**Background**

Demolition contractors strip out kitchens, plant rooms, stairwells and kiln linings inside standing buildings. Men with hand breakers work there in dust and under loose concrete, and excavators can't get in. They need a tracked remote demolition machine, driven by an operator who stands clear. We expect to sell 100 a year.

**Goals**

- Break concrete 3.5 m out from the machine's centre, in any direction, and ceilings 4 m above the floor.
- Carry and work a 105 kg attachment at full reach without tipping.
- Travel at 2 km/h and climb a 30° ramp.
- Lay the dust with water at the tool, and light the work.
- Keep the load up and the machine still if the supply, the radio link or a hose fails.
- Cost no more than 30,000 euros to build.

**Constraints**

- It must pass a doorway 900 mm wide and 2,000 mm high.
- It must weigh no more than 1,400 kg with its attachment, for site goods lifts.
- It must set up and work in a corridor 2.1 m wide.
- Site supply is 380 V three-phase, 32 A, through a trailing cable; the drive is rated 15 kW. Electrical equipment follows IEC 60204-1, with a lockable main switch.
- Customers' attachments have two 30 mm pins, 156 mm apart, between plates 100 mm apart. Their breakers take 20 to 40 L/min of oil at 12 MPa.
- It works in wet concrete dust, rain and falling rubble.

# The design

**Standing up in a corridor**

The worst case is the attachment held out level over one side. I take 4.0 m to the chisel tip, which puts the attachment's centre 3.32 m from the slew axis. I estimate 150 kg of arm with its centre 1.34 m out, and 950 kg for the rest.

On tracks alone, a 900 mm door lets the tipping edge lie 0.43 m out. At the 3.5 m that is asked, the attachment's centre is 2.8 m out and the arm's about 1.15. The load then asks 105 × 2.37 + 150 × 0.72 = 357 kg·m, and the machine gives 950 × 0.43 = 409: a factor of 1.1, before the breaker pushes. To reach 1.5 takes about 300 kg of ballast, and that breaks the lift limit. So four outriggers swing out sideways. At touchdown their feet bear 0.71 m out: 950 × 0.71 = 674 against 369 at the full 4.0 m, a factor of 1.8. They fold upright for travel. Folded, they leave it to tip at full reach: 450 asked, 950 × 0.39 = 370 given. Switches must let the arm out only with all four legs down, and lock them there until it is back. It has yet to be worked out how far the arm may move on tracks alone, which joints need a switch to show it, and how their signals cross the slip ring so that a broken wire stops the arm.

**Oil or electric joints**

The breaker needs a pump anyway. Geared electric joints would add a second system and take every hammer blow on their teeth. So cylinders move the arm and legs, and hydraulic motors the tracks and slew.

A 37 cm³ pump at 1,460 rpm gives 54 L/min. At 20 MPa that is 18 kW, so it is a load-sensing type, limited to 15 kW. The motor is a standard frame 160. Its 350 mm flange just enters the tub, 364 mm inside, which the doorway and two 180 mm tracks leave me.

**The arm**

Two sections could just reach. But once the chisel's place and direction are fixed, their elbow has no freedom left, and indoors there is always a pipe or lintel in its way. I take three: 640, 1,255 and 780 mm.

- *First arm.* Stretched out, the load asks 105 × 9.81 × 3.15 = 3.24 kN·m, plus 1.72 for the arm: 5.0. The 63.5 mm cylinder pulls to lift, with 44 kN on a 144 mm lever: 6.4 kN·m. This is the tightest axis.
- *Second arm.* It needs 3.7 kN·m; 63 kN on at least 137 mm gives 8.6.
- *Third arm.* It needs 1.6 kN·m; a 50.8 mm bore gives 40 kN on 87 mm at full stretch, 3.5.
- *Tool.* It needs 0.6 kN·m. Rockers and a link give 143° of tilt, but the lever falls to 40 mm when curled, where the 24.7 kN pull still gives 1.0. Two horns meet a bar there before the piston reaches its gland.

The large cylinders' 6.35 mm walls carry 20 × 63.5 / 12.7 = 100 MPa, and the small ones' 4.76 mm walls 107. The rod eyes bear 63 kN on 30 × 45 mm of bronze beside the grease groove, 47 MPa. Pins are hardened 42CrMo4, 30 and 35 mm.

The arms are closed boxes of S355, with 7.94 mm sides on the first and 6.35 on the others. Dead load is mild: 5.0 kN·m on two plates 150 mm deep is 84 MPa, even without the strips. Twist is worse, when the slew stalls with the chisel jammed. So the strips run on to the pivot tubes and close the box ends, but for a gap under the third arm's nose.

**Slew, tracks and legs**

Swinging the outstretched arm, about 1,500 kg·m², up to 36°/s in a second takes 950 N·m. An orbital motor through 17:96 teeth gives 1,500 with its reliefs at 9 MPa. At 12 MPa it would give 2,000, but a stall with the arm straight overhead would then put about 300 MPa in the arm, close to S355's yield; 9 MPa keeps it to 225. A bought four-point ball ring carries the turret. I put the arm's five valves in the turret, so only three oil lines, for pressure, return and a load signal, cross the rotary union, instead of ten.

A 30° ramp asks 1,205 × 9.81 × 0.5 × 0.126 / 2 = 372 N·m per sprocket; each motor gives 550. Turning on the spot at a friction of 0.6 asks about 335.

On two diagonal feet each leg carries 5.9 kN. With the foot's outer edge 0.60 m from the pivot that is 3.5 kN·m, and the cylinder gives 4.1 at its weakest, the end of the stroke. There the feet lie flat and the tracks hang 99 mm clear. Lifting also drags the feet inward, 0.36 m below the pivot: at a friction of 0.6, another 5.9 × 0.6 × 0.36 = 1.3 kN·m. That makes 4.8, so lifting on two feet is missed until the cylinder has a longer lever; on all four it is 2.4 each. With the arm stretched over one corner, that foot can carry about 8.5 kN on uneven ground. That is 25 MPa in the shut cylinder, so the machine is lifted with the arm drawn in. The leg brackets, at about 310 MPa when a cylinder stalls at 20, then see 310 × 25 / 20 = 388. That is beyond S355, and legs and cylinders leave no room for thicker plate. So the bracket plates are S690 steel, which keeps 690 / 388 = 1.8 against yield.

**What a hundred a year allows**

The cost aim rules out patterns for big castings and injection moulds for covers. The frame, legs and arms are laser-cut and folded plate, welded, then bored where pins run, and milled where the slew ring sits. The body covers are vacuum-formed PC-ABS, 4 mm thick, on steel bearers. That asks for draft and rounded edges, and splits the tail in two, since its raised band would lock it on the tool. Pins, bushes, pistons and glands are turned. Motors, pump, valves, ring, tracks, breaker and switchgear are bought.

**Oil, hoses and current**

The tank holds 22 L over the left track. All rods together displace about 2 L. Strainer and breather sit at mid-length, so that on a 30° ramp the one stays in oil and the other in air. The electrical cabinet stands on rubber over the right track.

The arm hoses leave the turret's slot, pass rubber-lined clamps and loop round the elbow with slack. The breaker's run in spring guards. The trailing cable is gripped by a cleat on the steel bracket, so the tail cover takes no pull. The 30 mA earth-leakage trip sits in a sealed box at the cable's supply end; the box goes out with the machine and isn't drawn. In the cabinet the trip would be reset under a cover, which would tempt people to open it live.

Both the stop button and the radio's stop relays open the two contactors and cut the valves. Springs then brake tracks and slew, load-holding valves keep the cylinders, and a burst valve sits on every cylinder port.

**Building and servicing it**

The welded chassis comes first, then tracks, power unit, tank, cabinet, slew unit and legs. The tail and turret follow, then the arms from the base outward, linkage and breaker, and the remaining covers. The first arm's hoses are clamped last, after they are drawn through the turret cover. The turret's hidden pins are greased through three holes in its wall. With the side covers off and the turret slewed aside, the tail lifts off once two plugs, the cleat, the filler cap and two bolts are out.

**Check against the brief**

- Reach: met, 4.0 m out and 4.57 m up.
- 105 kg attachment: missed, since nothing yet keeps the arm in while the legs are up. Every arm axis and the leg brackets bear the load at rest; tipping factor 1.8 with the legs down, on estimated masses, and a leg's hold at 25 MPa, to be tested.
- Travel: met, 2.2 km/h. Ramp: met in torque; grip and balance to be tested.
- Doorway: met. The machine is 800 mm wide over its cover screws and about 1.6 m high with the arm folded. But the left breaker hose bows out and makes it about 885, if it hangs as drawn, so it needs guiding through, and a strap to hold it in.
- Corridor: met, 1.79 m at touchdown and 1.85 as the feet swing past.
- Mass: met on estimate, 1,205 kg; to be weighed.
- Power and lockable switch: met, 15 kW. Supply: met on paper. The motor draws 30 A, and cooling and controls, 0.26 kW at 24 V, about 1 more. So full load on a 32 A supply is to be tested, as is conformity with IEC 60204-1; if the supply trips, the pump's limit must be lowered.
- Attachment pins and breaker oil: met. The coupler takes 30 mm pins 156 mm apart and is 99 mm wide between the plates; the pump's 54 L/min cover 40, and the tool's valve is limited to 12 MPa.
- Water and light: met, with a spray lance and two lamps.
- Holding on failure: provided for, except in a slow leak; to be tested. Below 25 L/min the burst valves stay open, and the load-holding valves sit in the banks, behind the hoses. They must move to the cylinders.
- Dust, rain and rubble: to be tested. The vents open only half the cooler's face, so the oil's heat balance has to be worked out.
- Cost: not costed; a priced parts list must show it. Welded plate, formed covers and standard drives serve it.

Some weak spots stay open. The feet land tilted by 12° and slide nearly 60 mm as they flatten, hence the longer lever that the legs need. The 225 MPa in the arm and the 388 in the leg brackets are estimates, so both want strain gauges. Neither covers fatigue of the welds, which S690 doesn't ease; it has to be calculated, for a life that the buyer has yet to name. Safe lifting by crane is missed, since a sling round the machine can slip. The chassis needs four eyes, each rated for 1,400 kg, since two may bear it all. Their places have yet to be worked out: far enough apart that the machine can't roll over in its slings, and with the slings clear of the covers, the turret and the raised legs. Large folded pieces need their edges dressed by hand. The joints have no encoders; the operator steers by eye.

The model that follows still lacks the switches, the lifting eyes, load-holding valves on the cylinders and a longer lever for the legs; each of them holds up its release.

design.py (build123d, millimetres) builds the pieces and their assembly, and ends with product, the parts list, where each made piece names the folder of its shop programs. Its other words: bodies: what moves as one, the first standing still; joins: how the copies of a body hold; joints: a tree, each at 0 in the pose drawn; flexible: thin and springy; stops: copies that meet at the end of a range; loops: pins that close a linkage; couples: gears, screws, belts and cables; cables: drawn only; order: each copy with the way it comes from, and how far; show: about six seconds of the product at work; yearly: how many are made in a year; spec: the ratings, loads, sizes and flows of such a product; drives: what moves each axis; tools: tool points with their payload. Part 1 of 6:

FILE: design.py
"""Tracked remote demolition machine: rubber tracks, four outriggers, a slewing turret, a three-section arm and a breaker."""

import math
from collections import defaultdict, namedtuple
from functools import cache

from build123d import *


def polar(radius, angle, about=(0, 0)):
    return (about[0] + radius * math.cos(math.radians(angle)), about[1] + radius * math.sin(math.radians(angle)))


def bearing(a, b):
    """The direction from a to b, in degrees."""
    return math.degrees(math.atan2(b[1] - a[1], b[0] - a[0]))


def on_link(origin, angle, point):
    """Where a point of a link lies in the side view."""
    return polar(point[1], angle + 90, polar(point[0], angle, origin))


def opposite(a, b, c):
    """The angle between sides a and b of a triangle whose third side is c."""
    return math.degrees(math.acos((a * a + b * b - c * c) / (2 * a * b)))


# An outline runs anticlockwise: (x, y) is a corner, (x, y, r) a rounded corner, a Lug an arc about a pin.
Lug = namedtuple("Lug", "centre radius")
# A folded plate: the middle line of its section, its thickness and the inside radius of its bends.
Fold = namedtuple("Fold", "path thickness radius")
# A straight hose adapter: its thread and the length of its stud, the flats and length of its body, how far it stands out, and its bore.
Adapter = namedtuple("Adapter", "thread stud flats body reach bore")
# A round bolted flange.
Flange = namedtuple("Flange", "d bore pcd screws")

# ---- Stock plate and fits
T2, T3, T5, T6, T8, T10, T13, T16, T19, T25 = 1.9, 3.04, 4.76, 6.35, 7.94, 9.53, 12.7, 15.88, 19.05, 25.4
PIN_PLAY = 0.15  # off every pin; a pressed bush closes by 0.07, which leaves 0.08 to run in
BUSH_PRESS = 0.08  # on every bush
BUSH_WALL, BUSH_FLANGE, BUSH_LENGTH = 3, 2, 32
END_FLOAT = 0.5  # each side of a joint
WELD_FIT = 0.3  # a spigot in its laser-cut hole
WELD_BEVEL = 5  # at 45 degrees round each pivot tube of the arm; the bead fills it flush
LEAD_IN = 0.8
EDGE_BREAK = 0.3  # on the plates' cut edges that lie open to the hand
CLEAR = {3: 3.4, 4: 4.5, 5: 5.5, 6: 6.6, 8: 9, 10: 11, 12: 13.5, 16: 17.5}
BOSS_WALL = 5  # of a pin boss, where it passes through a plate
FLAG_REACH, FLAG_SPIGOT = 46, 20
# The way that each pin's flag points on the left side of its link
FLAG = {"turret": 270, "trunnion": 270, "lift rod": 260, "elbow": 180, "fold base": 0, "fold rod": 25, "dip base": 140, "wrist": 180, "dip rod": 25, "tilt base": 270}
COUPLER_FLAG = 90
# How far a cylinder pin's grease outlet is turned from its flag, so that it lies where the pin bends least
OUTLET = {"fold base": 90, "fold rod": -45, "dip base": -50, "dip rod": -60, "leg rod": 90}
PIN_PROUD, GREASE_WAY, GREASE_OUTLET = 2, 8.5, 4
OUTLET_REACH = 78  # as deep as the drill goes: the turret pin's outlet lies short of its middle, in the room between its bushes
GREASE_GROOVE = (5, 1)  # wide and deep, round the middle of an eye's bush
GREASE_ADAPTER, PORT_ADAPTER = Adapter(10, 7, 13, 8, 18, 3), Adapter(16, 12, 22, 24, 36, 9)
PIN_HEAD, HEAD_FLATS, HEAD_HEIGHT, KEEPER_D = 38, 32, 5, 48  # of the pins that a nut keeps in
WASHER_ROOM, LEG_WASHER_ROOM = 0.2, 1.2  # between their washers and the fork; the legs' welded forks scatter more in width


def tube_half(fork):
    """Half the length of a pivot tube that, with its flanged bushes, fills a fork."""
    return fork - END_FLOAT - BUSH_FLANGE


# ---- Tracks: 180 x 72 x 36
TRACK_WIDTH, TRACK_PITCH, TRACK_LINKS, SPROCKET_TEETH = 180, 72, 36, 11
TRACK_Y = 300
PITCH_R = SPROCKET_TEETH * TRACK_PITCH / (2 * math.pi)
WHEEL_X = (TRACK_LINKS - SPROCKET_TEETH) * TRACK_PITCH / 4
WHEEL_Z = 152
CARCASS_IN, CARCASS_OUT, GUIDE_HEIGHT = 114, 137, 18
ROLLER_X, ROLLER_R, ROLLER_AXLE = 149, 40, 20
ROLLER_Z = WHEEL_Z - CARCASS_IN + ROLLER_R
FRAME_HALF, FRAME_TOP, FRAME_LOW, FRAME_REAR = 65, 212, 50, -293
FRAME_IN = FRAME_HALF - T6
FRAME_SEAM = FRAME_TOP - 44  # the inner wall is welded on below this height
WHEEL_GAP, WHEEL_FLOAT, WHEEL_SEAL, SEAL_POCKET = 1, 0.3, 7, 9.5  # rollers and idlers; their shaft seals are DIN 3760 AS
ROLLER_HALF, ROLLER_SEAL_D, ROLLER_SCREW = FRAME_IN - WHEEL_GAP, 35, 10
FRAME_FOLDS = {hand: Fold([(hand * y * (FRAME_HALF - T6 / 2), z) for y, z in ((-1, FRAME_SEAM), (-1, FRAME_TOP - T6 / 2), (1, FRAME_TOP - T6 / 2), (1, FRAME_LOW))], T6, 8) for hand in (1, -1)}
FRAME_WINDOW, IDLER_SLOT = (-15, 157), 30
HUB_D, SPROCKET_PCD, DRIVE_PCD, DRIVE_PILOT = 126, 150, 190, 140
DRIVE_FLANGE, DRIVE_SCREWS, SPROCKET_SCREWS = 14, 6, 8
DRIVE_BACK, DRIVE_PORTS, PORT_ROOM = 42, [polar(46, 90), polar(46, 150), polar(12, 120)], 19  # two work ports and the drain, in the motor's back; a socket fits round each
DRIVE_TURN = {1: 120, -1: 0}  # the left motor goes on two bolts further round, so that its ports lie as the right one's do
DRIVE_HOLES_START, STAY_X, STAY_HEIGHT, STAY_RISE = 30, (-95, 125), 50, 4  # the stays tie each drive plate to the tub
IDLER_AXLE, IDLER_HUB_D, IDLER_BUSH, IDLER_SEAL_D, IDLER_SCREW, IDLER_SINK = 25, 52, 25, 40, 12, 26.9
YOKE_BACK, YOKE_HEIGHT, RAIL = -135, 60, 12.7
YOKE_HALF = FRAME_IN - END_FLOAT
YOKE_IN = YOKE_HALF - T10
IDLER_HUB_HALF = YOKE_IN - WHEEL_GAP
ABUTMENT_X, ABUTMENT_HOLE = 20, 31
FRAME_WEB_X, FRAME_WEB_HOLE = 240, 66  # ties the outer wall to the front stub; the adjuster's spring passes through it
STUB_X, STUB_SECTION = (-120, 230), (152.4, 50.8, 6.35)

# ---- Outriggers; a leg's x runs along its back from the pivot
LEG_X = (722, -747)
LEG_PIVOT, LEG_ANCHOR = (206, 262), (145, 381)  # y and z of the leg's pin and of its cylinder's
LEG_PIN, LEG_HALF, LEG_BACK = 30, 56, 168
LEG_IN = LEG_HALF - T5
LEG_ROD_PIN, LEG_FLAG = (482, 98), 190
LEG_SEAM = LEG_BACK - 30  # the side that faces the body is welded on along this line
LEG_FOLDS = {hand: Fold([(y, hand * z * (LEG_HALF - T5 / 2)) for y, z in ((LEG_SEAM, 1), (LEG_BACK - T5 / 2, 1), (LEG_BACK - T5 / 2, -1), (-90, -1))], T5, 9) for hand in (1, -1)}
FOOT_AT, FOOT_ANGLE, FOOT_WIDTH, FOOT_FLAT, FOOT_LIP, FOOT_RISE = (613, 49), 37, 180, 150, 34, 30  # the sole lies flat at the end of the stroke
LEG_OUTLINE = [Lug((0, 0), 36), (40, -74, 70), (115, -78, 60), (546, 37, 24), polar(-58, FOOT_ANGLE, FOOT_AT), polar(68, FOOT_ANGLE, FOOT_AT),
               (621, 144, 12), (621, LEG_BACK), (212, LEG_BACK), (212, 130, 30), (88, 46, 60)]
BELLY_AT, BELLY_ANGLE, BELLY_LENGTH = (112, -72), 15, 425
LEG_DOUBLER = [Lug((0, 0), 30), (43, -66, 60), (108, -61, 60), (270, -18, 12), (270, 80, 12), (205, 115, 20), (92, 39, 60)]  # inside each ear
EAR_IN = LEG_IN - T6
PAD_THICKNESS, PAD_SCREWS, PAD_RECESS = 20, (88, 78), 5
SLEEVE_D, SLEEVE_FLANGE, SLEEVE_GRIP = 14, (22, 6), 0.4  # steel sleeves take the pull of the pad's screws
FOOT_FOLD = Fold([polar(FOOT_LIP, 180 - FOOT_RISE, (-FOOT_FLAT / 2, -T8 / 2)), (-FOOT_FLAT / 2, -T8 / 2), (FOOT_FLAT / 2, -T8 / 2), polar(FOOT_LIP, FOOT_RISE, (FOOT_FLAT / 2, -T8 / 2))], T8, 18)
PAD_GAIN = (T8 + PAD_THICKNESS) / 2 * math.tan(math.radians(FOOT_RISE / 2))
PAD_KNEE = (FOOT_FLAT / 2 + PAD_GAIN, -T8 - PAD_THICKNESS / 2)
PAD_TIP = polar(FOOT_LIP + PAD_GAIN, FOOT_RISE, PAD_KNEE)
PAD_FOLD = Fold([(-PAD_TIP[0], PAD_TIP[1]), (-PAD_KNEE[0], PAD_KNEE[1]), PAD_KNEE, PAD_TIP], PAD_THICKNESS, FOOT_FOLD.radius + T8)
EAR_RING, EAR_RING_D = 5, 56
LEG_GUARD_IN, LEG_GUARD_UNDER, LEG_GUARD_END, LEG_GUARD_KNEE = LEG_HALF + 1, 93, 355, 70
LEG_GUARD_FOLD = Fold([(y, z * (LEG_GUARD_IN + T3 / 2)) for y, z in ((-40, -1), (LEG_GUARD_UNDER + T3 / 2, -1), (LEG_GUARD_UNDER + T3 / 2, 1), (-40, 1))], T3, 4)
LEG_GUARD_CAP_ANGLE, LEG_GUARD_CAP = 38, 80
SADDLE_X, SADDLE_SCREWS = 87, 26

# ---- Chassis
BRACKET_HALF = tube_half(EAR_IN)
BRACKET_IN, BRACKET_LUG = BRACKET_HALF - T13, 39
BRACKET_WAIST = (140, 332, 25)  # a rounded corner that leaves room for the barrel when the leg is down
BRACKET_SADDLE = (85, 372, 90)  # the rounded corner where the top edge rises to an anchor
SPACER_Y, SPACER_Z, SPACER_SIZE = 143, 251, (31.75, 122)  # hold the leg brackets off the tub's ends
TUB_ENDS = (LEG_X[1] + BRACKET_HALF + T25 + T10, LEG_X[0] - BRACKET_HALF - T25 - T10)
TUB_IN, FLOOR_Z, FLOOR_KNEE, BRACKET_LOW = 182, 137, 560, 180
TUB_OUT = TUB_IN + T8
FLOOR_FOLD = Fold([(TUB_ENDS[0] + 1.8, 188), (-FLOOR_KNEE, FLOOR_Z - T8 / 2), (FLOOR_KNEE, FLOOR_Z - T8 / 2), (TUB_ENDS[1] - 2.2, 188)], T8, 18)
SKIRT_Z = 327
TRACK_ROOM = 31  # over the treads; the track rises 20 to cross its wheels
FENDER_Z, BEARER_Z = 2 * WHEEL_Z + TRACK_ROOM, SKIRT_Z - T8
FENDER_TOP = FENDER_Z + T8
FENDER_X, FENDER_Y = (-625, 560), 376
PEDESTAL_Z, PEDESTAL_X = 535, (-350, 257)
TERMINAL_NOTCH = (212, 190)  # in the pedestal, from this x and so wide
DECK_RIB_X, DECK_STRIP_X, DECK_STRIP, DECK_GAP = (-340, 247), (-362, 267), (60, 640), 1.5  # steel bearers under the deck
DRAIN_D, DRAIN_X, DRAIN_Y = 30, (-525, -150, 525), 75
BLOCK_X, BLOCK, BLOCK_PITCH = (-285, 188), (100, 25.4, 38.1), 34
GRILLE_Z, GRILLE_SIZE, GRILLE_SCREWS = 278, (270, 130), (240, 94)
MESH_DIAMOND, MESH_PITCH = (11.5, 22), (17.5, 32)
AIR_WAY = (205, 100)
NUT_ROOM = (52, 20)  # across and deep, for the nut of a leg's pin and its spanner
CABLE_GRIP_Z, SUPPLY_D = 420, 19
CLEAT, CLEAT_BOLTS, CLEAT_SQUEEZE, CLEAT_MOUTH = (64, 70, 18), 44, 2, (30, 16)  # each half of the trailing cable's cleat

# ---- Slew
PEDESTAL_TOP = PEDESTAL_Z + T19
RING_RECESS, SEAT_FLANGE, SEAT_BORE, PILOT_PLAY = 2.5, 5.5, 222, 0.3  # both races sit on milled faces, each with a pilot
RING_Z = PEDESTAL_TOP - RING_RECESS
TURRET_Z = 620
RING_BORE, RING_RACE, RING_OUTSIDE, RING_STEP = 230, 310, 372, 6
INNER_PCD, INNER_SCREWS, OUTER_PCD, OUTER_SCREWS = 262, 16, 342, 24
RACE_GAP, INNER_GRIP, KEY_HOLE = 0.2, 44, 24  # a key reaches each inner screw through the turret plate as it slews
MODULE, RING_TEETH, PINION_TEETH, BACKLASH, FACE_WIDTH = 4, 96, 17, 0.3, 36
PINION_ANGLE, SLEW_MOTOR_ANGLE = 39 * 360 / RING_TEETH, 0
PINION_AT = polar(MODULE * (RING_TEETH + PINION_TEETH) / 2, PINION_ANGLE)
SAE_A_PILOT, SAE_A_BOLTS = 82.55, 106.4  # SAE A two-bolt face
SLEW_MOTOR_SEAT = SAE_A_PILOT + 0.05
SPLINES, SPLINE_ROOT, SLEW_SHAFT, SPLINE_WIDTH = 6, 26, 32, 6  # ISO 14 splines 6 x 26 x 32
UNION_D, UNION_PCD, UNION_HEAD, UNION_HEAD_X = 100, 176, (70, 112), 28
UNION_FLOAT, TORQUE_PIN_X, TORQUE_PIN = 2, 88, (10, 32)

# ---- Body covers
BODY_HALF, DECK_Z, HUMP_Z, SHOULDER = 385, 612, 672, 44
NOSE_X, NOSE_SEAM, NOSE_TAPER, TAIL_X, BODY_CORNER = 625, 280, 18, -640, 130
TAIL_KNEE, TAIL_TAPER, LEAN = -330, 12, 3  # draft: of the tail in plan, and of the walls above the band in degrees
NOSE_CROWN = ((480, 576), (640, 507))
HUMP_X, SCOOP_R = -525, 508
TAIL_SEAM_X, TAIL_SEAM_ANGLE, SEAM_KNEE = -345, 18, DECK_Z - 10
DECK_SEAM_X = TAIL_SEAM_X - (SEAM_KNEE - SKIRT_Z) * math.tan(math.radians(TAIL_SEAM_ANGLE))
BAND_Z, BAND_PROUD, BAND_END, BAND_END_ANGLE = (399, 413, 460, 482), 9, 480, 35
VISOR_HALF, VISOR_Z, VISOR_X = 125, 700, -590
COVER_WALL, COVER_EDGE, SEAM = 4, 10, 2
COVER_SCREW_X, COVER_SCREW_Z = (-354, 248), 434
NOSE_PANEL, NOSE_PANEL_AT = (200, 78), (110, 450)
FILLER_AT = (-572, 244)
INLET_AT, GLAND_HOLE, FILLER_HOLE = (0, 646), 32.5, 48
STOP_HOLE, STOP_NOTCH = 22.5, 3.2  # IEC 60947-5-1
TAIL_JOINT, GLUE_LINE = BAND_Z[3] + 0.5, 0.15
STRAP_KNEE, STRAP_LENGTH, STRAP_X, STRAP_Y = (-0.92, BAND_Z[3] - 1.1), 80, -460, 198  # straps lap the tail's joint from inside
STRAP_FOLD = Fold([polar(19, bearing((0, BAND_Z[3]), (BAND_PROUD, BAND_Z[2])), STRAP_KNEE), STRAP_KNEE, polar(34, 90 + LEAN, STRAP_KNEE)], T2, 2)
STOP_AT = (-62, 640)  # across to the right, and up; a hand reaches it between the raised legs
SWITCH_AT, SWITCH_SCREWS, HANDLE_PLATE = (72, 637), 36, (48, 5)  # the main switch's handle, on the other side of the cable
SWITCH_X, SWITCH_HEIGHT, SWITCH_DEPTH = (-98, 84), 52, 60  # its enclosure, behind the wall
VENT_SLOT, BAND_SLOT, VENT_PITCH = (132, 20), (132, 16), 142
SKIRT_VENT_Z, BAND_VENT_Z, TAIL_VENT_Z = (352, 380), (425, 448), (500, 527, 554, 581)  # half the face of the cooler
CLIP_X = (-440, 304)
CLIP_FOLD = Fold([(-T3 / 2, 52), (-T3 / 2, T3 / 2), (-35, T3 / 2)], T3, 4)
CLIP_HOLE = (-24, 34)

# ---- Turret
TURRET_HALF, TURRET_X, TURRET_TOP, TURRET_CORNER = 272, (-470, 268), 840, 120
TURRET_FLOOR = TURRET_Z + T16
TURRET_MOUTH, SILL_Z, POCKET_Y = 100, 730, 185
POCKET_X = TURRET_X[1] - TURRET_CORNER
ROOF_KNEES = ((55, TURRET_TOP - T2 / 2), (185, 815), (262, SILL_Z + T2 + 0.7))
ROOF_FOLD = Fold([(TURRET_X[0], TURRET_TOP - T2 / 2), *ROOF_KNEES], T2, 3)
WALL_FOLD = Fold([(TURRET_X[0] + T2 / 2, 0), (TURRET_X[0] + T2 / 2, TURRET_HALF - T2 / 2), (TURRET_X[1] - T2 / 2, TURRET_HALF - T2 / 2), (TURRET_X[1] - T2 / 2, TURRET_MOUTH)], T2, TURRET_CORNER - T2)
POCKET_FOLD = Fold([(POCKET_X + T2 / 2, 820), (POCKET_X + T2 / 2, SILL_Z + T2 / 2), (TURRET_X[1], SILL_Z + T2 / 2)], T2, 2)
HOOD_X, HOOD_Y, HOOD_Z, HOOD_LENGTH = 190, 296, 824, 96
HOOD_FOLD = Fold([(POCKET_Y - T2, HOOD_Z + T3 / 2), (HOOD_Y, HOOD_Z + T3 / 2), (HOOD_Y, 782)], T3, 4)
LAMP_AT, LAMP_SIZE = (195, 238), (44, 94, 72)
LAMP_LEAD_Z, GROMMET_HOLE = 780, 10
TURRET_SIDE_SCREW, TURRET_FRONT_SCREW, TURRET_SCREW_Z = -74, 124, 662
TURRET_BANK_X = -335
GREASE_X, GREASE_Y, GREASE_HOLE = (-210, -180, -150), TURRET_HALF - 7, 18  # nipples of the trunnions and the turret pin, behind holes in the left wall

# ---- Arm; each link's x runs from its own pin to the next
J2 = (168, 738)
ARM1, ARM2, ARM3 = 640, 1255, 780
ARM1_ANGLE, ARM2_ANGLE, ARM3_ANGLE, TOOL_ANGLE = 116, 3, -48, 214
J3 = polar(ARM1, ARM1_ANGLE, J2)
J4 = polar(ARM2, ARM2_ANGLE, J3)
J5 = polar(ARM3, ARM3_ANGLE, J4)
MAIN_PIN, PIN = 35, 30
CHEEK_IN, ARM1_IN, ARM2_IN, ARM3_OUT, TOOL_IN = 72, 60, 50, 47, 50
ARM1_OUT, ARM2_OUT, ARM3_IN = ARM1_IN + T8, ARM2_IN + T6, ARM3_OUT - T6
MAIN_TUBE, TUBE = 57, 50  # outside diameters of the pivot tubes


def from_tube(tube, knee):
    """The first two points of a strip that stands square on its arm's pivot tube."""
    return polar((tube + WELD_FIT) / 2, bearing((0, 0), knee)), knee


LIFT_BASE = (-66, 782)  # the lift cylinder's trunnions
TRUNNION_D, TRUNNION_LENGTH, TRUNNION_FLAT, TRUNNION_BOSS, SOCKET_D = 100, 54, 44, 18, 46
SOCKET_LENGTH = tube_half(CHEEK_IN) - TRUNNION_FLAT
LIFT_PIN, FOLD_BASE = (584, 119), (15, -78)  # on the first arm
FOLD_PIN, DIP_BASE = (190, -75), (647, -112)  # on the second arm
DIP_PIN, TILT_BASE, ROCKER_PIN = (177, -81), (91, 113), (678, 7)  # on the third arm
CHEEK_OUTLINE = [(-130, TURRET_FLOOR), (232, TURRET_FLOOR), Lug(J2, 48), Lug(LIFT_BASE, 40)]
CHEEK_WINDOW = (50, 690)

# Each arm's strips are welded to its pivot tube and close the ends of its box, so that the box keeps its shape under torsion
ARM_DRAIN_D, ARM_DRAIN_INSET = 8, 35  # vents and drains a closed box
ARM1_OUTLINE = [Lug((0, 0), 46), (139, -78, 200), (391, -70), (570, -68, 200), (684, -40, 50), (703, 16, 30), (626, 146, 40), (556, 156, 25), (520, 82, 40), (200, 82, 300)]
ARM1_DOUBLER = [(405, -58, 8), (570, -60, 200), (679, -36, 45), (697, 15, 25), (623, 141, 35), (559, 150, 20), (524, 75, 40), (430, 73, 8), (515, 4, 30)]
ARM1_STIFFENER = [(484, -20, 8), (556, -20, 20), (584, 48, 60), (648, 82, 12), (623, 141, 35), (559, 150, 20), (524, 75, 40), (484, 58, 8)]  # inside each ear of the lift pin
ARM1_FRONT = Fold([(16.4, -26.5), (470, -62), (470, 67.7)], T6, 15)
ARM1_BACK = Fold([(20.7, 22.6), (240, 42), (482, 73)], T6, 15)
ARM1_CLAMP, ARM1_CLAMP_ANGLE = (386, 11), 127

ARM2_OUTLINE = [Lug((0, 0), 50), (125, -62, 60), Lug(FOLD_PIN, 39), (268, -80, 120), (572, -106, 120), Lug(DIP_BASE, 40), (708, -67, 45), (1120, -66, 300), Lug((ARM2, 0), 44), (1120, 62, 400), (60, 62, 80)]
ARM2_DOUBLER = [(1060, -59, 6), (1120, -60, 300), Lug((ARM2, 0), 38), (1120, 56, 300), (1055, 56, 6), (1124, 34, 20), (1124, -30, 20)]
ARM2_TOP = Fold([*from_tube(MAIN_TUBE, (50, 53)), (1120, 53), (1192, 44)], T6, 15)
ARM2_BELLY = Fold([*from_tube(MAIN_TUBE, (60, -34)), (240, -34), (330, -59), (1130, -59), (1160, 44.1)], T6, 15)
ROOT_DOUBLER = [(130, -58, 20), Lug(FOLD_PIN, 33), (264, -74, 45), (310, -77, 8), (212, -12, 30), (228, 56, 8), (62, 56, 6)]  # it ends short of the first arm's fork
BELLY_UNDER = ARM2_BELLY.path[1][1] - T6 / 2
ARM2_STIFFENER = [(96, BELLY_UNDER), (96, -52, 6), (128, -57, 40), Lug(FOLD_PIN, 33), (250, -80, 10), (250, -52, 10), (236, BELLY_UNDER)]  # inside each ear of the fold pin
ARM2_CLAMP, TOP_CLAMP_X = (424, -27), (335, 1020)
HOSE_BRACKET = Fold([(890, 24), (960, 24), (960, -30)], T5, 6)
COUPLING_AT, WATER_VALVE_X, WATER_VALVE_SCREWS = (-8, 94), 918, 48
DUST_CAP_X, DUST_CAP_Y = (972, 1066), -160

ARM3_NOSE = Lug((ARM3, 0), 33)
ARM3_OUTLINE = [Lug((0, 0), 44), (88, -54, 80), Lug(DIP_PIN, 34), (285, -76, 250), (600, -56), ARM3_NOSE, (660, 43), (500, 58, 400), (205, 58, 120), (138, 84, 30), Lug(TILT_BASE, 28), (34, 62, 60)]
ON_TUBE = (TUBE + WELD_FIT + T6) / 2  # from a pin to the middle of a strip that lies on its tube
ARM3_TOP = Fold([*from_tube(TUBE, (45, 50)), (500, 50), (ARM3, ON_TUBE)], T6, 15)
ARM3_TONGUE = 19.5
ARM3_BELLY = Fold([(0, -ON_TUBE), (215, -36), (300, -67), (748, -30)], T6, 15)

CLAMP_PLATE, CLAMP_BOLTS, HOSE_D = (92, 30), 34, 18
POST_HEIGHT, LINER_GRIP, LINER_MOUTH = 26, 1, (21, 10)  # two rubber liners close round the hoses and grip them; the bolts tighten on the posts

# ---- Tool linkage and breaker
COUPLER_LONG, COUPLER_WIDE, COUPLER_SKEW = 152, 156, -7.5
COUPLER_ANGLE = TOOL_ANGLE + COUPLER_SKEW
COUPLER_FOLD = Fold([(-45, TOOL_IN + T10 / 2), (42, TOOL_IN + T10 / 2), (102, TOOL_IN - END_FLOAT - T10 / 2), (195, TOOL_IN - END_FLOAT - T10 / 2)], T10, 22)
ROCKER, LINK = 166, 162
# Two horns on the third arm meet a bar in the coupler before the tilt piston meets its gland. Their sizes lie along and across the coupler
CURL_STOP, STOP_FACE, STOP_X, HORN_TIP, COUPLER_WEB_X = -5, 14, (60, 88), 30, 108
ROCKER_OUT, ROCKER_BUSH = TOOL_IN + T13, 12
EYE_D, EYE_HALF, EYE_FLAT = 60, 25, 25
LINK_IN = EYE_HALF + END_FLOAT
LINK_BOSS = tube_half(TOOL_IN) - LINK_IN
LINK_PLATE_IN = LINK_IN + (LINK_BOSS - T10) / 2
ROCKER_OUTLINE = [Lug((0, 0), 27), (38, 10, 30), (130, 10, 35), Lug((ROCKER, 0), 27), (130, 62, 40), (8, 62, 60)]
ROD_GUARD_IN, ROD_GUARD_UNDER, ROD_GUARD_LENGTH = ROCKER_OUT + END_FLOAT, 42, 460
ROD_GUARD_FOLD = Fold([(y, z * (ROD_GUARD_IN + T3 / 2)) for y, z in ((-32, -1), (ROD_GUARD_UNDER + T3 / 2, -1), (ROD_GUARD_UNDER + T3 / 2, 1), (-32, 1))], T3, 4)
BREAKER_PINS = [on_link((0, 0), COUPLER_SKEW, (COUPLER_LONG, y)) for y in (0, COUPLER_WIDE)]
BREAKER_OUTLINE = [(872, 0, 22), (872, 146, 22), (329, 146, 150), Lug(BREAKER_PINS[1], 46), (140, 60, 90), Lug(BREAKER_PINS[0], 44), (260, -27, 200), (607, -26, 30), (666, 0, 30)]
BREAKER_BOLTS = [(829, 37), (789, 37), (829, 107), (789, 107), (441, 18)]
BREAKER_TIE_X, BREAKER_TIE_Y = (238, 308), -12
BREAKER_AXIS, BREAKER_X, BREAKER_BOSS, BREAKER_BOSS_D = 72, (290, 985), 22, 66
BREAKER_OUT, COLLAR, SPRING_PIN, PIN_CENTRE = TOOL_IN + T13 + BREAKER_BOSS, 20, 8, 12
BREAKER_PORTS, BREAKER_HOSES = [(579, -18), (545, 18)], [(-1, 0, -1), (-1, 0, 0.5)]
CHISEL_D, CHISEL_X, CHISEL_TRAVEL = 40, (770, 1232), 20
HAMMER_D, HAMMER_LENGTH, HAMMER_STROKE = 42, 340, 55
HANGER_SCREWS = [(412, 124), (756, 124)]
SPRAY_HALF, SPRAY_X, SPRAY_Y, SPRAY_INLET = 38, (305, 812), (154, 234), 365
SPRAY_FOLD = Fold([(y, z * (SPRAY_HALF - T3 / 2)) for y, z in ((SPRAY_Y[0] - 4, -1), (SPRAY_Y[1] - T3 / 2, -1), (SPRAY_Y[1] - T3 / 2, 1), (SPRAY_Y[0] - 4, 1))], T3, 4)
HANGER_FOLD = Fold([(108, TOOL_IN + T13 + T3 / 2), (SPRAY_Y[0], TOOL_IN + T13 + T3 / 2), (SPRAY_Y[0], SPRAY_HALF)], T3, 4)
GUN_Y, GUN_SCREWS, GUN_SCREW_PITCH = 204, (450, 550), 24
GUN_INLET, WATER_ELBOW = 34, (30, 18)  # the elbow's reach and rise

# ---- Cylinders: honed barrels, ground and chromed rods
# name: of the pieces that fit the barrel alone; kit: of those that fit the rod
Bore = namedtuple("Bore", "name kit outside bore rod gland_thread stud")
LARGE = Bore("Large", "Large", 76.2, 63.5, 34.925, 68, 24)
SMALL = Bore("Small", "Small", 60.325, 50.8, 28.575, 55, 20)
STOUT = SMALL._replace(kit="Tilt", rod=31.75, stud=LARGE.stud)  # the curled tool pulls hardest on its rod
CAP, CAP_NECK, CAP_SPIGOT, PISTON, GLAND, GLAND_FLANGE, GLAND_THREAD, FINE = 15, 6.5, 4, 36, 30, 8, 13, 1.5
BARREL_START = EYE_FLAT + CAP
LARGE_NECK = 56  # of the large cap, which swings between the leg brackets
# speed in mm/s; ports: the angles of the base and rod ports about the axis, from the pins' direction; start: where the barrel begins, from its pin
Ram = namedtuple("Ram", "name size closed stroke speed ports start", defaults=[BARREL_START])
LIFT = Ram("Lift", LARGE, 378, 390, 75, (180, 0), -124)
FOLD = Ram("Fold", LARGE, 463, 289, 60, (90, 120))
DIP = Ram("Dip", SMALL, 469, 317, 80, (20, 160))
TILT = Ram("Tilt", STOUT, 447, 295, 80, (-40, 180))
LEG = Ram("Leg", LARGE, 378, 226, 60, (80, 125))
PORT_HOLE, PORT_BORE, PORT_INSET, PORT_RISE, TALL_PORT_RISE = 9, 6.5, 5, 16, 40
SEAL_DEPTH, SEAL_WIDTH, SEAL_SQUEEZE = 4, 6, 0.5
GUIDE_RING, GUIDE_Z = (4, 1.55), (8, PISTON - 8)  # ISO 10766 guide rings
ROD_PILOT, PILOT_STEP, SPANNER_HOLE, LOCK_SCREW = 13, 1, (5, 8), (4, 10)
PISTON_O_RING_Z = PISTON - 8.5  # deep enough for solid iron to back the whole seat of the rod's shoulder
ROD_RELIEF, RELIEF_R = 4, 1  # the rod's thread runs out in a groove with round corners
ROD_THREAD = (-ROD_PILOT - ROD_RELIEF, 1 - PISTON)
ROD_BEVEL, CAP_ROOT = 8, 1  # weld grooves of 45 degrees, which the beads fill
G14, G14_PITCH, PORT_STUD, BURST_VALVE = 13.16, 1.337, (8, 16), 22  # G1/4; a hose-burst valve is screwed on every port
PORT_REACH = PORT_STUD[0] + BURST_VALVE
PRESSURE = 20  # MPa

# ---- Power unit: IEC 160 B35 motor and SAE B pump
POWER_Z, MOTOR_FACE, BELL = 330, 80, 170
B5_FLANGE, B5_SPIGOT, B5_PCD, MOTOR_SHAFT = 350, 250, 300, 42
MOTOR_FEET, MOTOR_FEET_X, MOTOR_HEIGHT = 254, 235, 160
SAE_B_PILOT, SAE_B_BOLTS, PUMP_SHAFT = 101.6, 146, 22.2
MOUNT_HEIGHT = POWER_Z - MOTOR_HEIGHT - FLOOR_Z
SECTION, BANK_X = 36, -375  # one valve section; the chassis bank stands ahead of the travel motors' ports, with its solenoids forward
CHASSIS_SECTIONS, ARM_SECTIONS = 7, 5
UNIT_FOOT = 8  # under the valve banks, and the flange of the filter
PORT_ROW, PORT_TOP = 24, 112

# ---- Tank, cooler and cabinet
TANK_X, TANK_Y, TANK_TOP, TANK_CORNER = (-599, 420), (194, 338), 584, 25
TANK_MIDDLE, TANK_FLOOR = sum(TANK_X) / 2, FENDER_TOP + T3
TANK_KNEE, TANK_LEAN = 520, 12  # the top of the inner wall leans away from the slewing ring's teeth
TANK_FOLD = Fold([(TANK_Y[1] - T3, TANK_TOP - T3 / 2), (TANK_Y[0] + TANK_LEAN + T3 / 2, TANK_TOP - T3 / 2), (TANK_Y[0] + T3 / 2, TANK_KNEE), (TANK_Y[0] + T3 / 2, TANK_FLOOR - T3 / 2),
                  (TANK_Y[1] - T3, TANK_FLOOR - T3 / 2)], T3, 4)
TANK_SIDE_FOLD = Fold([(TANK_X[0] + T3 / 2, TANK_Y[0]), (TANK_X[0] + T3 / 2, TANK_Y[1] - T3 / 2), (TANK_X[1], TANK_Y[1] - T3 / 2)], T3, TANK_CORNER)
TANK_FEET_X = (-510, 45, 385)
TANK_BOSS, SMALL_BOSS, SUCTION_BOSS = (42, 14), (24, 6), (58, 19)  # spigot and height
TANK_THREAD, SUCTION_ADAPTER = 33, Adapter(48, 12, 55, 12, 24, 36)
SUCTION_AT, LEAK_OIL_AT, MOTOR_DRAINS = (-430, 390), (-385, 462), [(-495, z) for z in (385, 427, 469)]  # in the inner wall
PIPE_D, PIPE_WALL, PIPE_BEND = 42.4, 3.6, 48  # DN 32 pipe, with an EN 10253 elbow 3D
PIPE_BORE, PIPE_AT = PIPE_D - 2 * PIPE_WALL, (TANK_Y[0] + T3 + PIPE_BEND, SUCTION_AT[1])
STRAINER_D, STRAINER_LENGTH = 70, 90
STRAINER_X = TANK_MIDDLE - STRAINER_LENGTH / 2 - SUCTION_ADAPTER.body
BREATHER_AT, PROBE_AT, PROBE_LENGTH, LOW_HEAD = (TANK_MIDDLE, 300), (-15, 300), 190, 14  # in the roof; their heads fit under the deck
FILTER_AT, FILTER_FLANGE, FILTER_TURN, FILTER_INLET = (264, 414), Flange(128, 80, 108, 4), 150, (56, 36)  # the inlet's direction, reach and height
BAFFLE_X, BAFFLE_HEIGHT = 20, 120  # the oil comes back at the front end, and passes the baffle
HATCH_AT, HATCH, FLANGE_GAP = (-84, 464), Flange(200, 144, 172, 8), 1.6
DRAIN_AT = (-290, 372)
NECK_D, NECK_THREAD = 44, 36
COOLER_X, COOLER_SIZE, COOLER_FEET = -590, (60, 300, 270), 336
BEARER_FOLD = Fold([(TUB_ENDS[0] + 0.85, BEARER_Z - 6), (COOLER_X - 34, SKIRT_Z - T8 / 2), (COOLER_X + 35, SKIRT_Z - T8 / 2)], T8, 18)
DUCT_FOAM, DUCT_SQUEEZE = 12, 3  # foam closes the gap between the cooler and the vents
CABINET_X, CABINET_Y, CABINET_LOW, CABINET_TOP = (-320, 234), (-338, -202), FENDER_TOP + 6, 580
BUFFER = (30, 20)  # the cabinet stands on four rubber buffers
CABINET_Z = (CABINET_LOW + CABINET_TOP) / 2
CABINET_SIZE = (CABINET_X[1] - CABINET_X[0], CABINET_TOP - CABINET_LOW, CABINET_Y[1] - CABINET_Y[0])
CABINET_FOLD = Fold([(y * (CABINET_SIZE[1] - T2) / 2, z) for y, z in ((-1, CABINET_SIZE[2]), (-1, T2 / 2), (1, T2 / 2), (1, CABINET_SIZE[2]))], T2, 2)
DOOR_SCREWS = [(x * (CABINET_SIZE[0] / 2 - 11), y * (CABINET_SIZE[1] / 2 - 11)) for x in (-1, 0, 1) for y in (-1, 1)]
PANEL_TOP = T2 + T6
GASKET, GASKET_SQUEEZE, DOOR_SPACER = 2, 1, 10  # the door is screwed down on spacers, and squeezes the foam by a third
RAIL_AT, RAIL_LENGTH, RAIL_PITCH, END_CLAMP = (-76, 10), 368, 84, (8, 44, 36)
RECEIVER_AT, BOARD_AT = (177, 52), (177, -45)
BOARD_SIZE, BOARD_THICKNESS, STANDOFF = (130, 80), 1.6, 10
BOARD_HOLES = [(x, hand * y) for x, y in ((-60, 35), (0, 19), (60, 35)) for hand in (1, -1)]
BOARD_SOCKETS = {"supply": (-46, -30), "enable": (-27, -30), "contactor": (-10, -30), "fan": (5, -30), "chassis valves": (26, -30), "slip ring": (54, 0),
                 "oil probe": (-44, 31), "filter switch": (-30, 31), "controller": (5, 31)}
POWER_GLAND_AT, SIGNAL_GLAND_AT, EARTH_AT = (84, 104), (-78, 104), (-150, 80)
BOND_AT, CHASSIS_EARTH, ANTENNA_AT, STOP_SOCKET_AT = (244, 6), (420, -290), (237, 79), (88, 40)
MAINS_PLUG, STOP_PLUG = 100, 48  # how far the tail's two plugs stand out

# ---- Pins of the cylinders and of the linkage in the side view
LIFT_ENDS = (LIFT_BASE, on_link(J2, ARM1_ANGLE, LIFT_PIN))
FOLD_ENDS = (on_link(J2, ARM1_ANGLE, FOLD_BASE), on_link(J3, ARM2_ANGLE, FOLD_PIN))
DIP_ENDS = (on_link(J3, ARM2_ANGLE, DIP_BASE), on_link(J4, ARM3_ANGLE, DIP_PIN))
ROCKER_AT = on_link(J4, ARM3_ANGLE, ROCKER_PIN)


def link_ends(turn):
    """The link's pins in the rockers and in the coupler, with the tool turned so far."""
    at = on_link(J5, COUPLER_ANGLE + turn, (0, COUPLER_WIDE))
    return polar(ROCKER, bearing(ROCKER_AT, at) + opposite(ROCKER, math.dist(ROCKER_AT, at), LINK), ROCKER_AT), at


KNUCKLE, LINK_AT = link_ends(0)
ROCKER_ANGLE = bearing(ROCKER_AT, KNUCKLE)
TILT_ENDS = (on_link(J4, ARM3_ANGLE, TILT_BASE), KNUCKLE)
LEG_ANGLE = bearing(LEG_PIVOT, LEG_ANCHOR) - opposite(math.dist(LEG_PIVOT, LEG_ANCHOR), math.hypot(*LEG_ROD_PIN), LEG.closed) - bearing((0, 0), LEG_ROD_PIN)
LEG_ENDS = (LEG_ANCHOR, on_link(LEG_PIVOT, LEG_ANGLE, LEG_ROD_PIN))


# ======== Sketches and features that many pieces share

UP = (Align.CENTER, Align.CENTER, Align.MIN)
SIDE = Plane.XZ  # the side view: its z points at the right-hand side of the machine


def outline(nodes):
    """The face inside corners, rounded corners and lugs, joined by tangent lines."""
    circles = [(Vector(n.centre), n.radius) if isinstance(n, Lug) else (Vector(n[:2]), 0) for n in nodes]
    tangents = []
    for (a, ra), (b, rb) in zip(circles, circles[1:] + circles[:1]):
        way = (b - a).normalized().rotate(Axis.Z, -math.degrees(math.asin((rb - ra) / (b - a).length)))
        out = Vector(way.Y, -way.X)
        tangents.append((a + out * ra, b + out * rb, way))
    turns = []
    for k, node in enumerate(nodes):
        (_, arrive, before), (leave, _, after) = tangents[k - 1], tangents[k]
        if isinstance(node, Lug):
            sweep = math.degrees(math.atan2(before.cross(after).Z, before.dot(after))) % 360
            turns.append((arrive, circles[k][0] + (arrive - circles[k][0]).rotate(Axis.Z, sweep / 2), leave))
        elif len(node) == 3:
            half = math.radians(before.get_angle(after)) / 2
            run = node[2] * math.tan(half)
            turns.append((arrive - before * run, arrive + (after - before).normalized() * node[2] * (1 / math.cos(half) - 1), arrive + after * run))
        else:
            turns.append((arrive,))
    edges = []
    for turn, following in zip(turns, turns[1:] + turns[:1]):
        if len(turn) == 3:
            edges.append(Edge.make_three_point_arc(*turn))
        edges.append(Edge.make_line(turn[-1], following[0]))
    face = Face(Wire(edges))
    return face if face.normal_at().Z > 0 else -face


def folded(fold):
    """The section of a folded plate."""
    points = [Vector(p) for p in fold.path]
    ways = [(b - a).normalized() for a, b in zip(points, points[1:])]
    skins = {1: [], -1: []}
    for point, before, after in zip(points, ways[:1] + ways, ways + ways[-1:]):
        middle = (before + after).normalized()
        shift = Vector(-middle.Y, middle.X) * (fold.thickness / 2 / middle.dot(before))
        turn = before.cross(after).Z
        for hand, skin in skins.items():
            corner = point + shift * hand
            skin.append((corner.X, corner.Y) + ((fold.radius + fold.thickness * (turn * hand < 0),) if abs(turn) > 1e-9 else ()))
    return outline(skins[-1] + skins[1][::-1])


def gear(teeth, backlash):
    """An involute spur gear's face, 20 degrees, with a tooth on +x."""
    pitch = MODULE * teeth / 2
    base, root, tip = pitch * math.cos(math.radians(20)), pitch - 1.25 * MODULE, pitch + MODULE

    def half_angle(r):
        roll = math.acos(min(base / r, 1))
        return 90 / teeth + math.degrees(math.tan(math.radians(20)) - math.radians(20) - math.tan(roll) + roll - backlash / 2 / pitch)

    start, count = max(base, root), 4 if teeth < 40 else 2
    radii = [start + (tip - start) * (k / count) ** 1.5 for k in range(count + 1)]
    edges, foot = [], math.degrees(1.3 / root) * (start > root)
    for centre in (360 * k / teeth for k in range(teeth)):
        for hand in (-1, 1):
            flank = [polar(r, centre + hand * half_angle(r)) for r in radii]
            edges += [Edge.make_three_point_arc(*flank[k:k + 3]) for k in range(0, count, 2)]
            if start > root:  # the hob's fillet
                edges.append(Edge.make_three_point_arc(*(polar(root + up, centre + hand * (half_angle(root) + foot * out)) for up, out in ((0, 1), (0.7, 0.35), (2.2, 0)))))
                edges.append(Edge.make_line(polar(root + 2.2, centre + hand * half_angle(root)), flank[0]))
        edges.append(Edge.make_three_point_arc(*(polar(tip, centre + hand * half_angle(tip)) for hand in (-1, 0, 1))))
        edges.append(Edge.make_three_point_arc(*(polar(root, centre + a) for a in (half_angle(root) + foot, 180 / teeth, 360 / teeth - half_angle(root) - foot))))
    return Face(Wire(edges))


def grid(dx, dy, about=(0, 0)):
    """The four corners of a rectangle."""
    return [(about[0] + i * dx / 2, about[1] + j * dy / 2) for i in (-1, 1) for j in (-1, 1)]


def bolt_circle(pcd, count, start=0, about=(0, 0)):
    return [polar(pcd / 2, start + 360 * k / count, about) for k in range(count)]


def pad(face, start, end, plane=Plane.XY, mode=Mode.ADD):
    """Extrudes a face between two heights over a plane."""
    extrude(plane.offset(start) * face, amount=end - start, dir=plane.z_dir, mode=mode)


def trim(face, plane=Plane.XY):
    """Keeps what lies inside a face, seen square to a plane."""
    pad(face, -2000, 2000, plane, Mode.INTERSECT)


def rounds(d, start, end, at=((0, 0),), plane=Plane.XY, mode=Mode.ADD):
    """Round bosses between two heights over a plane."""
    with BuildSketch() as circles:
        with Locations(*at):
            Circle(d / 2)
    pad(circles.sketch, start, end, plane, mode)


def holes(d, at=((0, 0),), start=-2000, end=2000, plane=Plane.XY):
    """Holes square to a plane, right through unless two heights are given."""
    rounds(d, start, end, at, plane, Mode.SUBTRACT)


def window(x, y, radius=0):
    """A rectangle from x[0] to x[1] and from y[0] to y[1]."""
    return outline([(x[i], y[j]) + ((radius,) if radius else ()) for i, j in ((0, 0), (1, 0), (1, 1), (0, 1))])


def about(size, middle=0):
    return (middle - size / 2, middle + size / 2)


def block(x, y, z, radius=0, mode=Mode.ADD):
    pad(window(x, y, radius), *z, mode=mode)


def hexagon(flats, at=(0, 0)):
    return outline(bolt_circle(flats / math.cos(math.radians(30)), 6, about=at))


def turned(profile, mode=Mode.ADD):
    """Revolves a profile of (diameter, z) about z; a third number rounds that corner."""
    revolve(Plane.XZ * outline([(d / 2, *rest) for d, *rest in profile]), Axis.Z, mode=mode)


def rims(part, d, *heights):
    """The round edges of that diameter at these heights."""
    return [e for e in part.edges().filter_by(GeomType.CIRCLE) if abs(2 * e.radius - d) < 1e-3 and any(abs(e.arc_center.Z - z) < 1e-3 for z in heights)]


def boss_hole(pin):
    return pin + 2 * BOSS_WALL + WELD_FIT


def flag_screw(pin_at, angle):
    return polar(FLAG_REACH, angle, pin_at)

# ======== Chassis

TUB_CLAMPS = [(x, 440) for x in BLOCK_X]  # holes that hold a side down for milling


def make_tub_side():
    (rear, front), top = TUB_ENDS, FENDER_TOP + 8
    with BuildPart() as side:
        pad(outline([(rear, BRACKET_LOW), (-FLOOR_KNEE, FLOOR_Z - 13, 40), (FLOOR_KNEE, FLOOR_Z - 13, 40), (front, BRACKET_LOW), (front, BEARER_Z),
                     (FENDER_X[1] + 15, BEARER_Z), (FENDER_X[1], top), (PEDESTAL_X[1] + 70, top, 20), (PEDESTAL_X[1], PEDESTAL_Z),
                     (PEDESTAL_X[0], PEDESTAL_Z), (PEDESTAL_X[0], top, 20), (FENDER_X[0], top), (FENDER_X[0], BEARER_Z, 6), (rear, BEARER_Z)]), 0, T8)
        pad(Pos(-WHEEL_X, WHEEL_Z) * outline([Lug(at, PORT_ROOM) for at in DRIVE_PORTS]), 0, T8, mode=Mode.SUBTRACT)  # the travel motor's back covers this opening
        for x in TUB_ENDS:
            pad(window(about(2 * NUT_ROOM[1], x), about(NUT_ROOM[0], LEG_PIVOT[1]), 12), 0, T8, mode=Mode.SUBTRACT)
        holes(CLEAR[8], TUB_CLAMPS)
    return side.part


def air_way():
    return window(about(AIR_WAY[0]), about(AIR_WAY[1], GRILLE_Z), 15)


def make_tub_end():
    with BuildPart() as end:
        block(about(2 * TUB_OUT), (BRACKET_LOW, 348), (0, T10), 8)
        pad(air_way(), 0, T10, mode=Mode.SUBTRACT)  # way for air and hoses
        holes(NUT_ROOM[0], [(y, LEG_PIVOT[1]) for y in about(2 * LEG_PIVOT[0])])
    return end.part


def make_bracket_spacer():
    with BuildPart() as spacer:
        block(about(SPACER_SIZE[0]), about(SPACER_SIZE[1]), about(T25))
    return spacer.part


MOUNTS = grid(MOTOR_FEET, MOTOR_FEET, (MOTOR_FACE + MOTOR_FEET_X, 0))


def bank_feet(sections, x=0):
    return grid(60, sections * SECTION + 80, (x, 0))


def make_tub_floor():
    with BuildPart() as floor:
        pad(folded(FLOOR_FOLD), -TUB_IN, TUB_IN, SIDE)
        holes(CLEAR[10], MOUNTS)
        holes(8, bank_feet(CHASSIS_SECTIONS, BANK_X))
        holes(DRAIN_D, [(x, y) for x in DRAIN_X for y in about(2 * DRAIN_Y)])
    return floor.part


def make_pedestal_block():
    with BuildPart() as bar:
        block(about(BLOCK[0]), about(BLOCK[1]), about(BLOCK[2]))
        holes(12, [(k * BLOCK_PITCH, 0) for k in (-1, 0, 1)])
    return bar.part


PEDESTAL_SCREWS = [(x + k * BLOCK_PITCH, hand * (TUB_IN - BLOCK[1] / 2)) for x in BLOCK_X for k in (-1, 0, 1) for hand in (-1, 1)]
SLEW_MOTOR_SCREWS = bolt_circle(SAE_A_BOLTS, 2, SLEW_MOTOR_ANGLE, PINION_AT)
PEDESTAL_CLAMPS = grid(480, 240, (-60, 0))  # holes that hold it down for milling


def make_pedestal(faced=True):
    with BuildPart() as plate:
        block(PEDESTAL_X, (-TUB_OUT, TUB_OUT), (0, T19), 12)
        holes(CLEAR[12], PEDESTAL_SCREWS)
        holes(CLEAR[8], PEDESTAL_CLAMPS)
        holes(12, bolt_circle(INNER_PCD, INNER_SCREWS) + SLEW_MOTOR_SCREWS)
        block((TERMINAL_NOTCH[0], 2 * PEDESTAL_X[1]), about(TERMINAL_NOTCH[1]), (0, T19), 15, Mode.SUBTRACT)
        if faced:
            holes(RING_RACE + PILOT_PLAY, start=T19 - RING_RECESS)
        holes(SLEW_MOTOR_SEAT, [PINION_AT])
        holes(UNION_D + 1)
        holes(8, bolt_circle(UNION_PCD, 4, 45))
    return plate.part


STRIP_Z = DECK_Z - COVER_WALL - DECK_GAP - T5


def make_deck_rib():
    """Stands across the pedestal, and reaches out over the tank and the cabinet."""
    side = [(TUB_OUT - 10, PEDESTAL_TOP), (TUB_OUT, TANK_TOP + 4, 8), (DECK_STRIP[1] / 2 - 10, TANK_TOP + 4), (DECK_STRIP[1] / 2 - 10, STRIP_Z)]
    with BuildPart() as rib:
        pad(outline(side + [(-p[0], *p[1:]) for p in reversed(side)]), *about(T8))
    return rib.part


def make_deck_strip():
    with BuildPart() as strip:
        block(about(DECK_STRIP[0]), about(DECK_STRIP[1]), (0, T5), 10)
    return strip.part


def make_leg_bracket():
    """One of the two plates, at each end of the tub, that carry a pair of legs and their cylinders."""
    (py, pz), (ay, az), (wy, *waist), (sy, *saddle) = LEG_PIVOT, LEG_ANCHOR, BRACKET_WAIST, BRACKET_SADDLE
    with BuildPart() as plate:
        pad(outline([(-TUB_OUT, BRACKET_LOW, 10), (TUB_OUT, BRACKET_LOW, 10), Lug((py, pz), BRACKET_LUG), (wy, *waist), Lug((ay, az), 30), (sy, *saddle),
                     (-sy, *saddle), Lug((-ay, az), 30), (-wy, *waist), Lug((-py, pz), BRACKET_LUG)]), 0, T13)
        holes(TUBE + WELD_FIT, [(-py, pz), (py, pz)])
        holes(boss_hole(LEG_PIN), [(-ay, az), (ay, az)])
        pad(air_way(), 0, T13, mode=Mode.SUBTRACT)
        holes(8, grid(*GRILLE_SCREWS, (0, GRILLE_Z)))
    return plate.part


def make_cable_bracket():
    """Takes the pull of the trailing cable into the rear leg bracket, so that the tail cover bears none."""
    with BuildPart() as bracket:
        block(about(CLEAT[0] + 6), (GRILLE_Z + GRILLE_SIZE[1] / 2 + 6, CABLE_GRIP_Z + CLEAT[1] / 2), (0, T8), 6)
        holes(8, [(x, CABLE_GRIP_Z) for x in about(CLEAT_BOLTS)])
    return bracket.part


def flared_way(d, long, mouth, flare):
    """Half the section of a round way along y, with a rounded mouth at each end."""
    return outline([(0, -long / 2), (mouth / 2, -long / 2), (d / 2, flare / 2 - long / 2, flare), (d / 2, long / 2 - flare / 2, flare), (mouth / 2, long / 2), (0, long / 2)])


def make_cleat_half():
    """The cable lies along y in its face, z = 0."""
    wide, long, thick = CLEAT
    with BuildPart() as half:
        block(about(wide), about(long), (0, thick), 4)
        revolve(flared_way(SUPPLY_D - CLEAT_SQUEEZE, long, *CLEAT_MOUTH), Axis.Y, mode=Mode.SUBTRACT)
        holes(CLEAR[8], [(x, 0) for x in about(CLEAT_BOLTS)])
    return half.part


def make_bracket_lid():
    with BuildPart() as lid:
        block(about(2 * BRACKET_IN), about(170), (0, T6))
    return lid.part


def make_grille():
    wide, high = (size / 2 for size in MESH_DIAMOND)
    with BuildPart() as grille:
        with BuildSketch():
            RectangleRounded(*GRILLE_SIZE, 12)
            for columns, rows in ((12, 3), (11, 4)):
                with GridLocations(*MESH_PITCH, columns, rows):
                    Polygon((wide, 0), (0, high), (-wide, 0), (0, -high), mode=Mode.SUBTRACT)
        extrude(amount=T3)
        holes(CLEAR[8], grid(*GRILLE_SCREWS))
    return grille.part


def clip_place(x, hand):
    """A place against the inside of the covers, and the direction that points out there."""
    start, slope = (NOSE_SEAM, NOSE_TAPER / (NOSE_X - NOSE_SEAM)) if x > NOSE_SEAM else (TAIL_KNEE, TAIL_TAPER / (TAIL_X - TAIL_KNEE) * (x < TAIL_KNEE))
    return (x, hand * (BODY_HALF - COVER_WALL * math.hypot(1, slope) - slope * (x - start))), hand * (90 - math.degrees(math.atan(slope)))


def post_place(x, hand):
    """The plane of a cover post, square to the wall; its x is the distance from the middle of the machine."""
    at, angle = clip_place(x, hand)
    return Pos(*at) * Rot(Z=angle) * Pos(X=COVER_WALL - BODY_HALF) * SIDE.location


def clip_screw(x, hand):
    return on_link(*clip_place(x, hand), (CLIP_HOLE[0], math.copysign(CLIP_HOLE[1], x * hand)))


TANK_SCREWS = [(x, TANK_Y[1] + 20) for x in TANK_FEET_X]
CABINET_SCREWS = [(x, y) for x in (CABINET_X[0] - 20, CABINET_X[1] + 20) for y in (CABINET_Y[0] + 70, CABINET_Y[1] - 22)]


def make_fender(hand):
    """The shelf over a track: the left one carries the tank, the right one the cabinet."""
    with BuildPart() as fender:
        pad(outline([(FENDER_X[0], hand * TUB_OUT), (FENDER_X[1], hand * TUB_OUT), (FENDER_X[1], hand * (FENDER_Y - 18), 80), (NOSE_SEAM, hand * FENDER_Y), (TAIL_KNEE, hand * FENDER_Y), (FENDER_X[0], hand * (FENDER_Y - TAIL_TAPER), 120)]), 0, T8)
        holes(8, [clip_screw(x, hand) for x in CLIP_X] + (TANK_SCREWS if hand > 0 else CABINET_SCREWS))
        if hand < 0:
            holes(6, [CHASSIS_EARTH])
    return fender.part


def make_cooler_bearer():
    """Dips under the tail's skirt to the tub's end, and braces it against the twist of unevenly set legs."""
    with BuildPart() as bearer:
        pad(folded(BEARER_FOLD), -TUB_IN, TUB_IN, SIDE)
        holes(8, [(COOLER_X, y) for y in about(COOLER_FEET)])
    return bearer.part


POST_FACE = BODY_HALF + BAND_PROUD - COVER_WALL


def make_cover_post():
    with BuildPart() as post:
        pad(outline([(350, FENDER_TOP), (372, FENDER_TOP), (372, COVER_SCREW_Z - 28, 8), (POST_FACE, COVER_SCREW_Z - 12), (POST_FACE, COVER_SCREW_Z + 12), (350, COVER_SCREW_Z + 12, 10)]), *about(T16))
        holes(8, [(COVER_SCREW_Z, 0)], plane=Plane.YZ)
    return post.part


# ======== Undercarriage

def frame_side(top):
    """The side view of a track frame, up to that height."""
    nose = outline([(FRAME_REAR, FRAME_LOW), (WHEEL_X + 56, FRAME_LOW, 70), (WHEEL_X + 56, FRAME_TOP - 18, 52), (WHEEL_X, FRAME_TOP - 18), (WHEEL_X, FRAME_TOP), (FRAME_REAR, FRAME_TOP)])
    return (nose & window((FRAME_REAR, 2 * WHEEL_X), (0, top))).face()


ROLLERS = [(x, ROLLER_Z) for x in (-ROLLER_X, ROLLER_X)]


def make_track_frame(hand):
    with BuildPart() as frame:
        pad(folded(FRAME_FOLDS[hand]), FRAME_REAR, WHEEL_X + 60, Plane.YZ)
        trim(frame_side(FRAME_TOP), SIDE)
        pad(outline([Lug((x, 0), IDLER_SLOT / 2) for x in (WHEEL_X - 154, WHEEL_X + 20)]), FRAME_TOP - 10, FRAME_TOP, mode=Mode.SUBTRACT)  # the idler backs off 60 to free the track
        pad(window(about(52, FRAME_WINDOW[0]), about(38, FRAME_WINDOW[1]), 5), *sorted((0, -100 * hand)), SIDE, Mode.SUBTRACT)
        holes(CLEAR[10], ROLLERS, plane=SIDE)
    return frame.part


def make_frame_wall():
    with BuildPart() as wall:
        pad(frame_side(FRAME_SEAM), 0, T6)
        holes(CLEAR[10], ROLLERS)
    return wall.part


def make_track_stub():
    wide, high, wall = STUB_SECTION
    with BuildPart() as stub:
        with BuildSketch():
            RectangleRounded(wide, high, 2 * wall)
            RectangleRounded(wide - 2 * wall, high - 2 * wall, wall, mode=Mode.SUBTRACT)
        extrude(amount=TRACK_Y - FRAME_HALF - TUB_OUT)
    return stub.part


def make_drive_plate():
    with BuildPart() as plate:
        pad(outline([Lug((0, 0), 108), (235, -88, 10), (235, 40, 10), (150, 40, 30)]), 0, T13)
        holes(DRIVE_PILOT + WELD_FIT)
        holes(10, bolt_circle(DRIVE_PCD, DRIVE_SCREWS, DRIVE_HOLES_START))
    return plate.part


def make_drive_stay():
    with BuildPart() as stay:
        block((TUB_OUT, TRACK_Y - FRAME_HALF - T13), about(STAY_HEIGHT), about(T13))
    return stay.part


def make_frame_web(hole):
    """Stands across a track frame; the rear one is the adjuster's abutment."""
    with BuildPart() as plate:
        block(about(2 * FRAME_IN), (-50, 44), (0, T13))
        holes(hole)
    return plate.part


def make_yoke_rail():
    with BuildPart() as rail:
        block(about(170), about(RAIL), about(RAIL))
    return rail.part


def make_yoke_back():
    with BuildPart() as back:
        block(about(2 * YOKE_HALF), about(YOKE_HEIGHT), (0, T16))
        holes(20.5)
    return back.part


def make_yoke_cheek():
    with BuildPart() as cheek:
        block((YOKE_BACK + T16, 30), about(YOKE_HEIGHT), (0, T10))
        with Locations((0, 0, T10)):
            CounterSinkHole(CLEAR[IDLER_SCREW] / 2, IDLER_SINK / 2, counter_sink_angle=90)
    return cheek.part


def make_idler_disc():
    with BuildPart() as disc:
        rounds(2 * CARCASS_IN, *about(T19))
        holes(IDLER_HUB_D + WELD_FIT)
        holes(42, bolt_circle(152, 6, 40))
    return disc.part


def wheel_bore(wheel, axle, seal, half):
    """The seat of a wheel's two bushes, and a pocket at each end for the bush's flange and the seal."""
    holes(axle + 2 * BUSH_WALL)
    holes(seal, start=half - SEAL_POCKET)
    holes(seal, end=SEAL_POCKET - half)
    chamfer(rims(wheel, seal, -half, half), 0.5)


def make_idler_hub():
    with BuildPart() as hub:
        rounds(IDLER_HUB_D, -IDLER_HUB_HALF, IDLER_HUB_HALF)
        chamfer(hub.edges().filter_by(GeomType.CIRCLE), 0.5)
        wheel_bore(hub, IDLER_AXLE, IDLER_SEAL_D, IDLER_HUB_HALF)
    return hub.part


def make_roller():
    """Rides on the track's middle and on both sides of its guide lugs."""
    with BuildPart() as roller:
        rounds(2 * ROLLER_R, -ROLLER_HALF, ROLLER_HALF)
        for low, high in ((-35, -11), (11, 35)):
            turned([(40, low), (2 * ROLLER_R, low), (2 * ROLLER_R, high), (40, high)], Mode.SUBTRACT)
        chamfer(rims(roller, 2 * ROLLER_R, -ROLLER_HALF, ROLLER_HALF), LEAD_IN)
        wheel_bore(roller, ROLLER_AXLE, ROLLER_SEAL_D, ROLLER_HALF)
    return roller.part
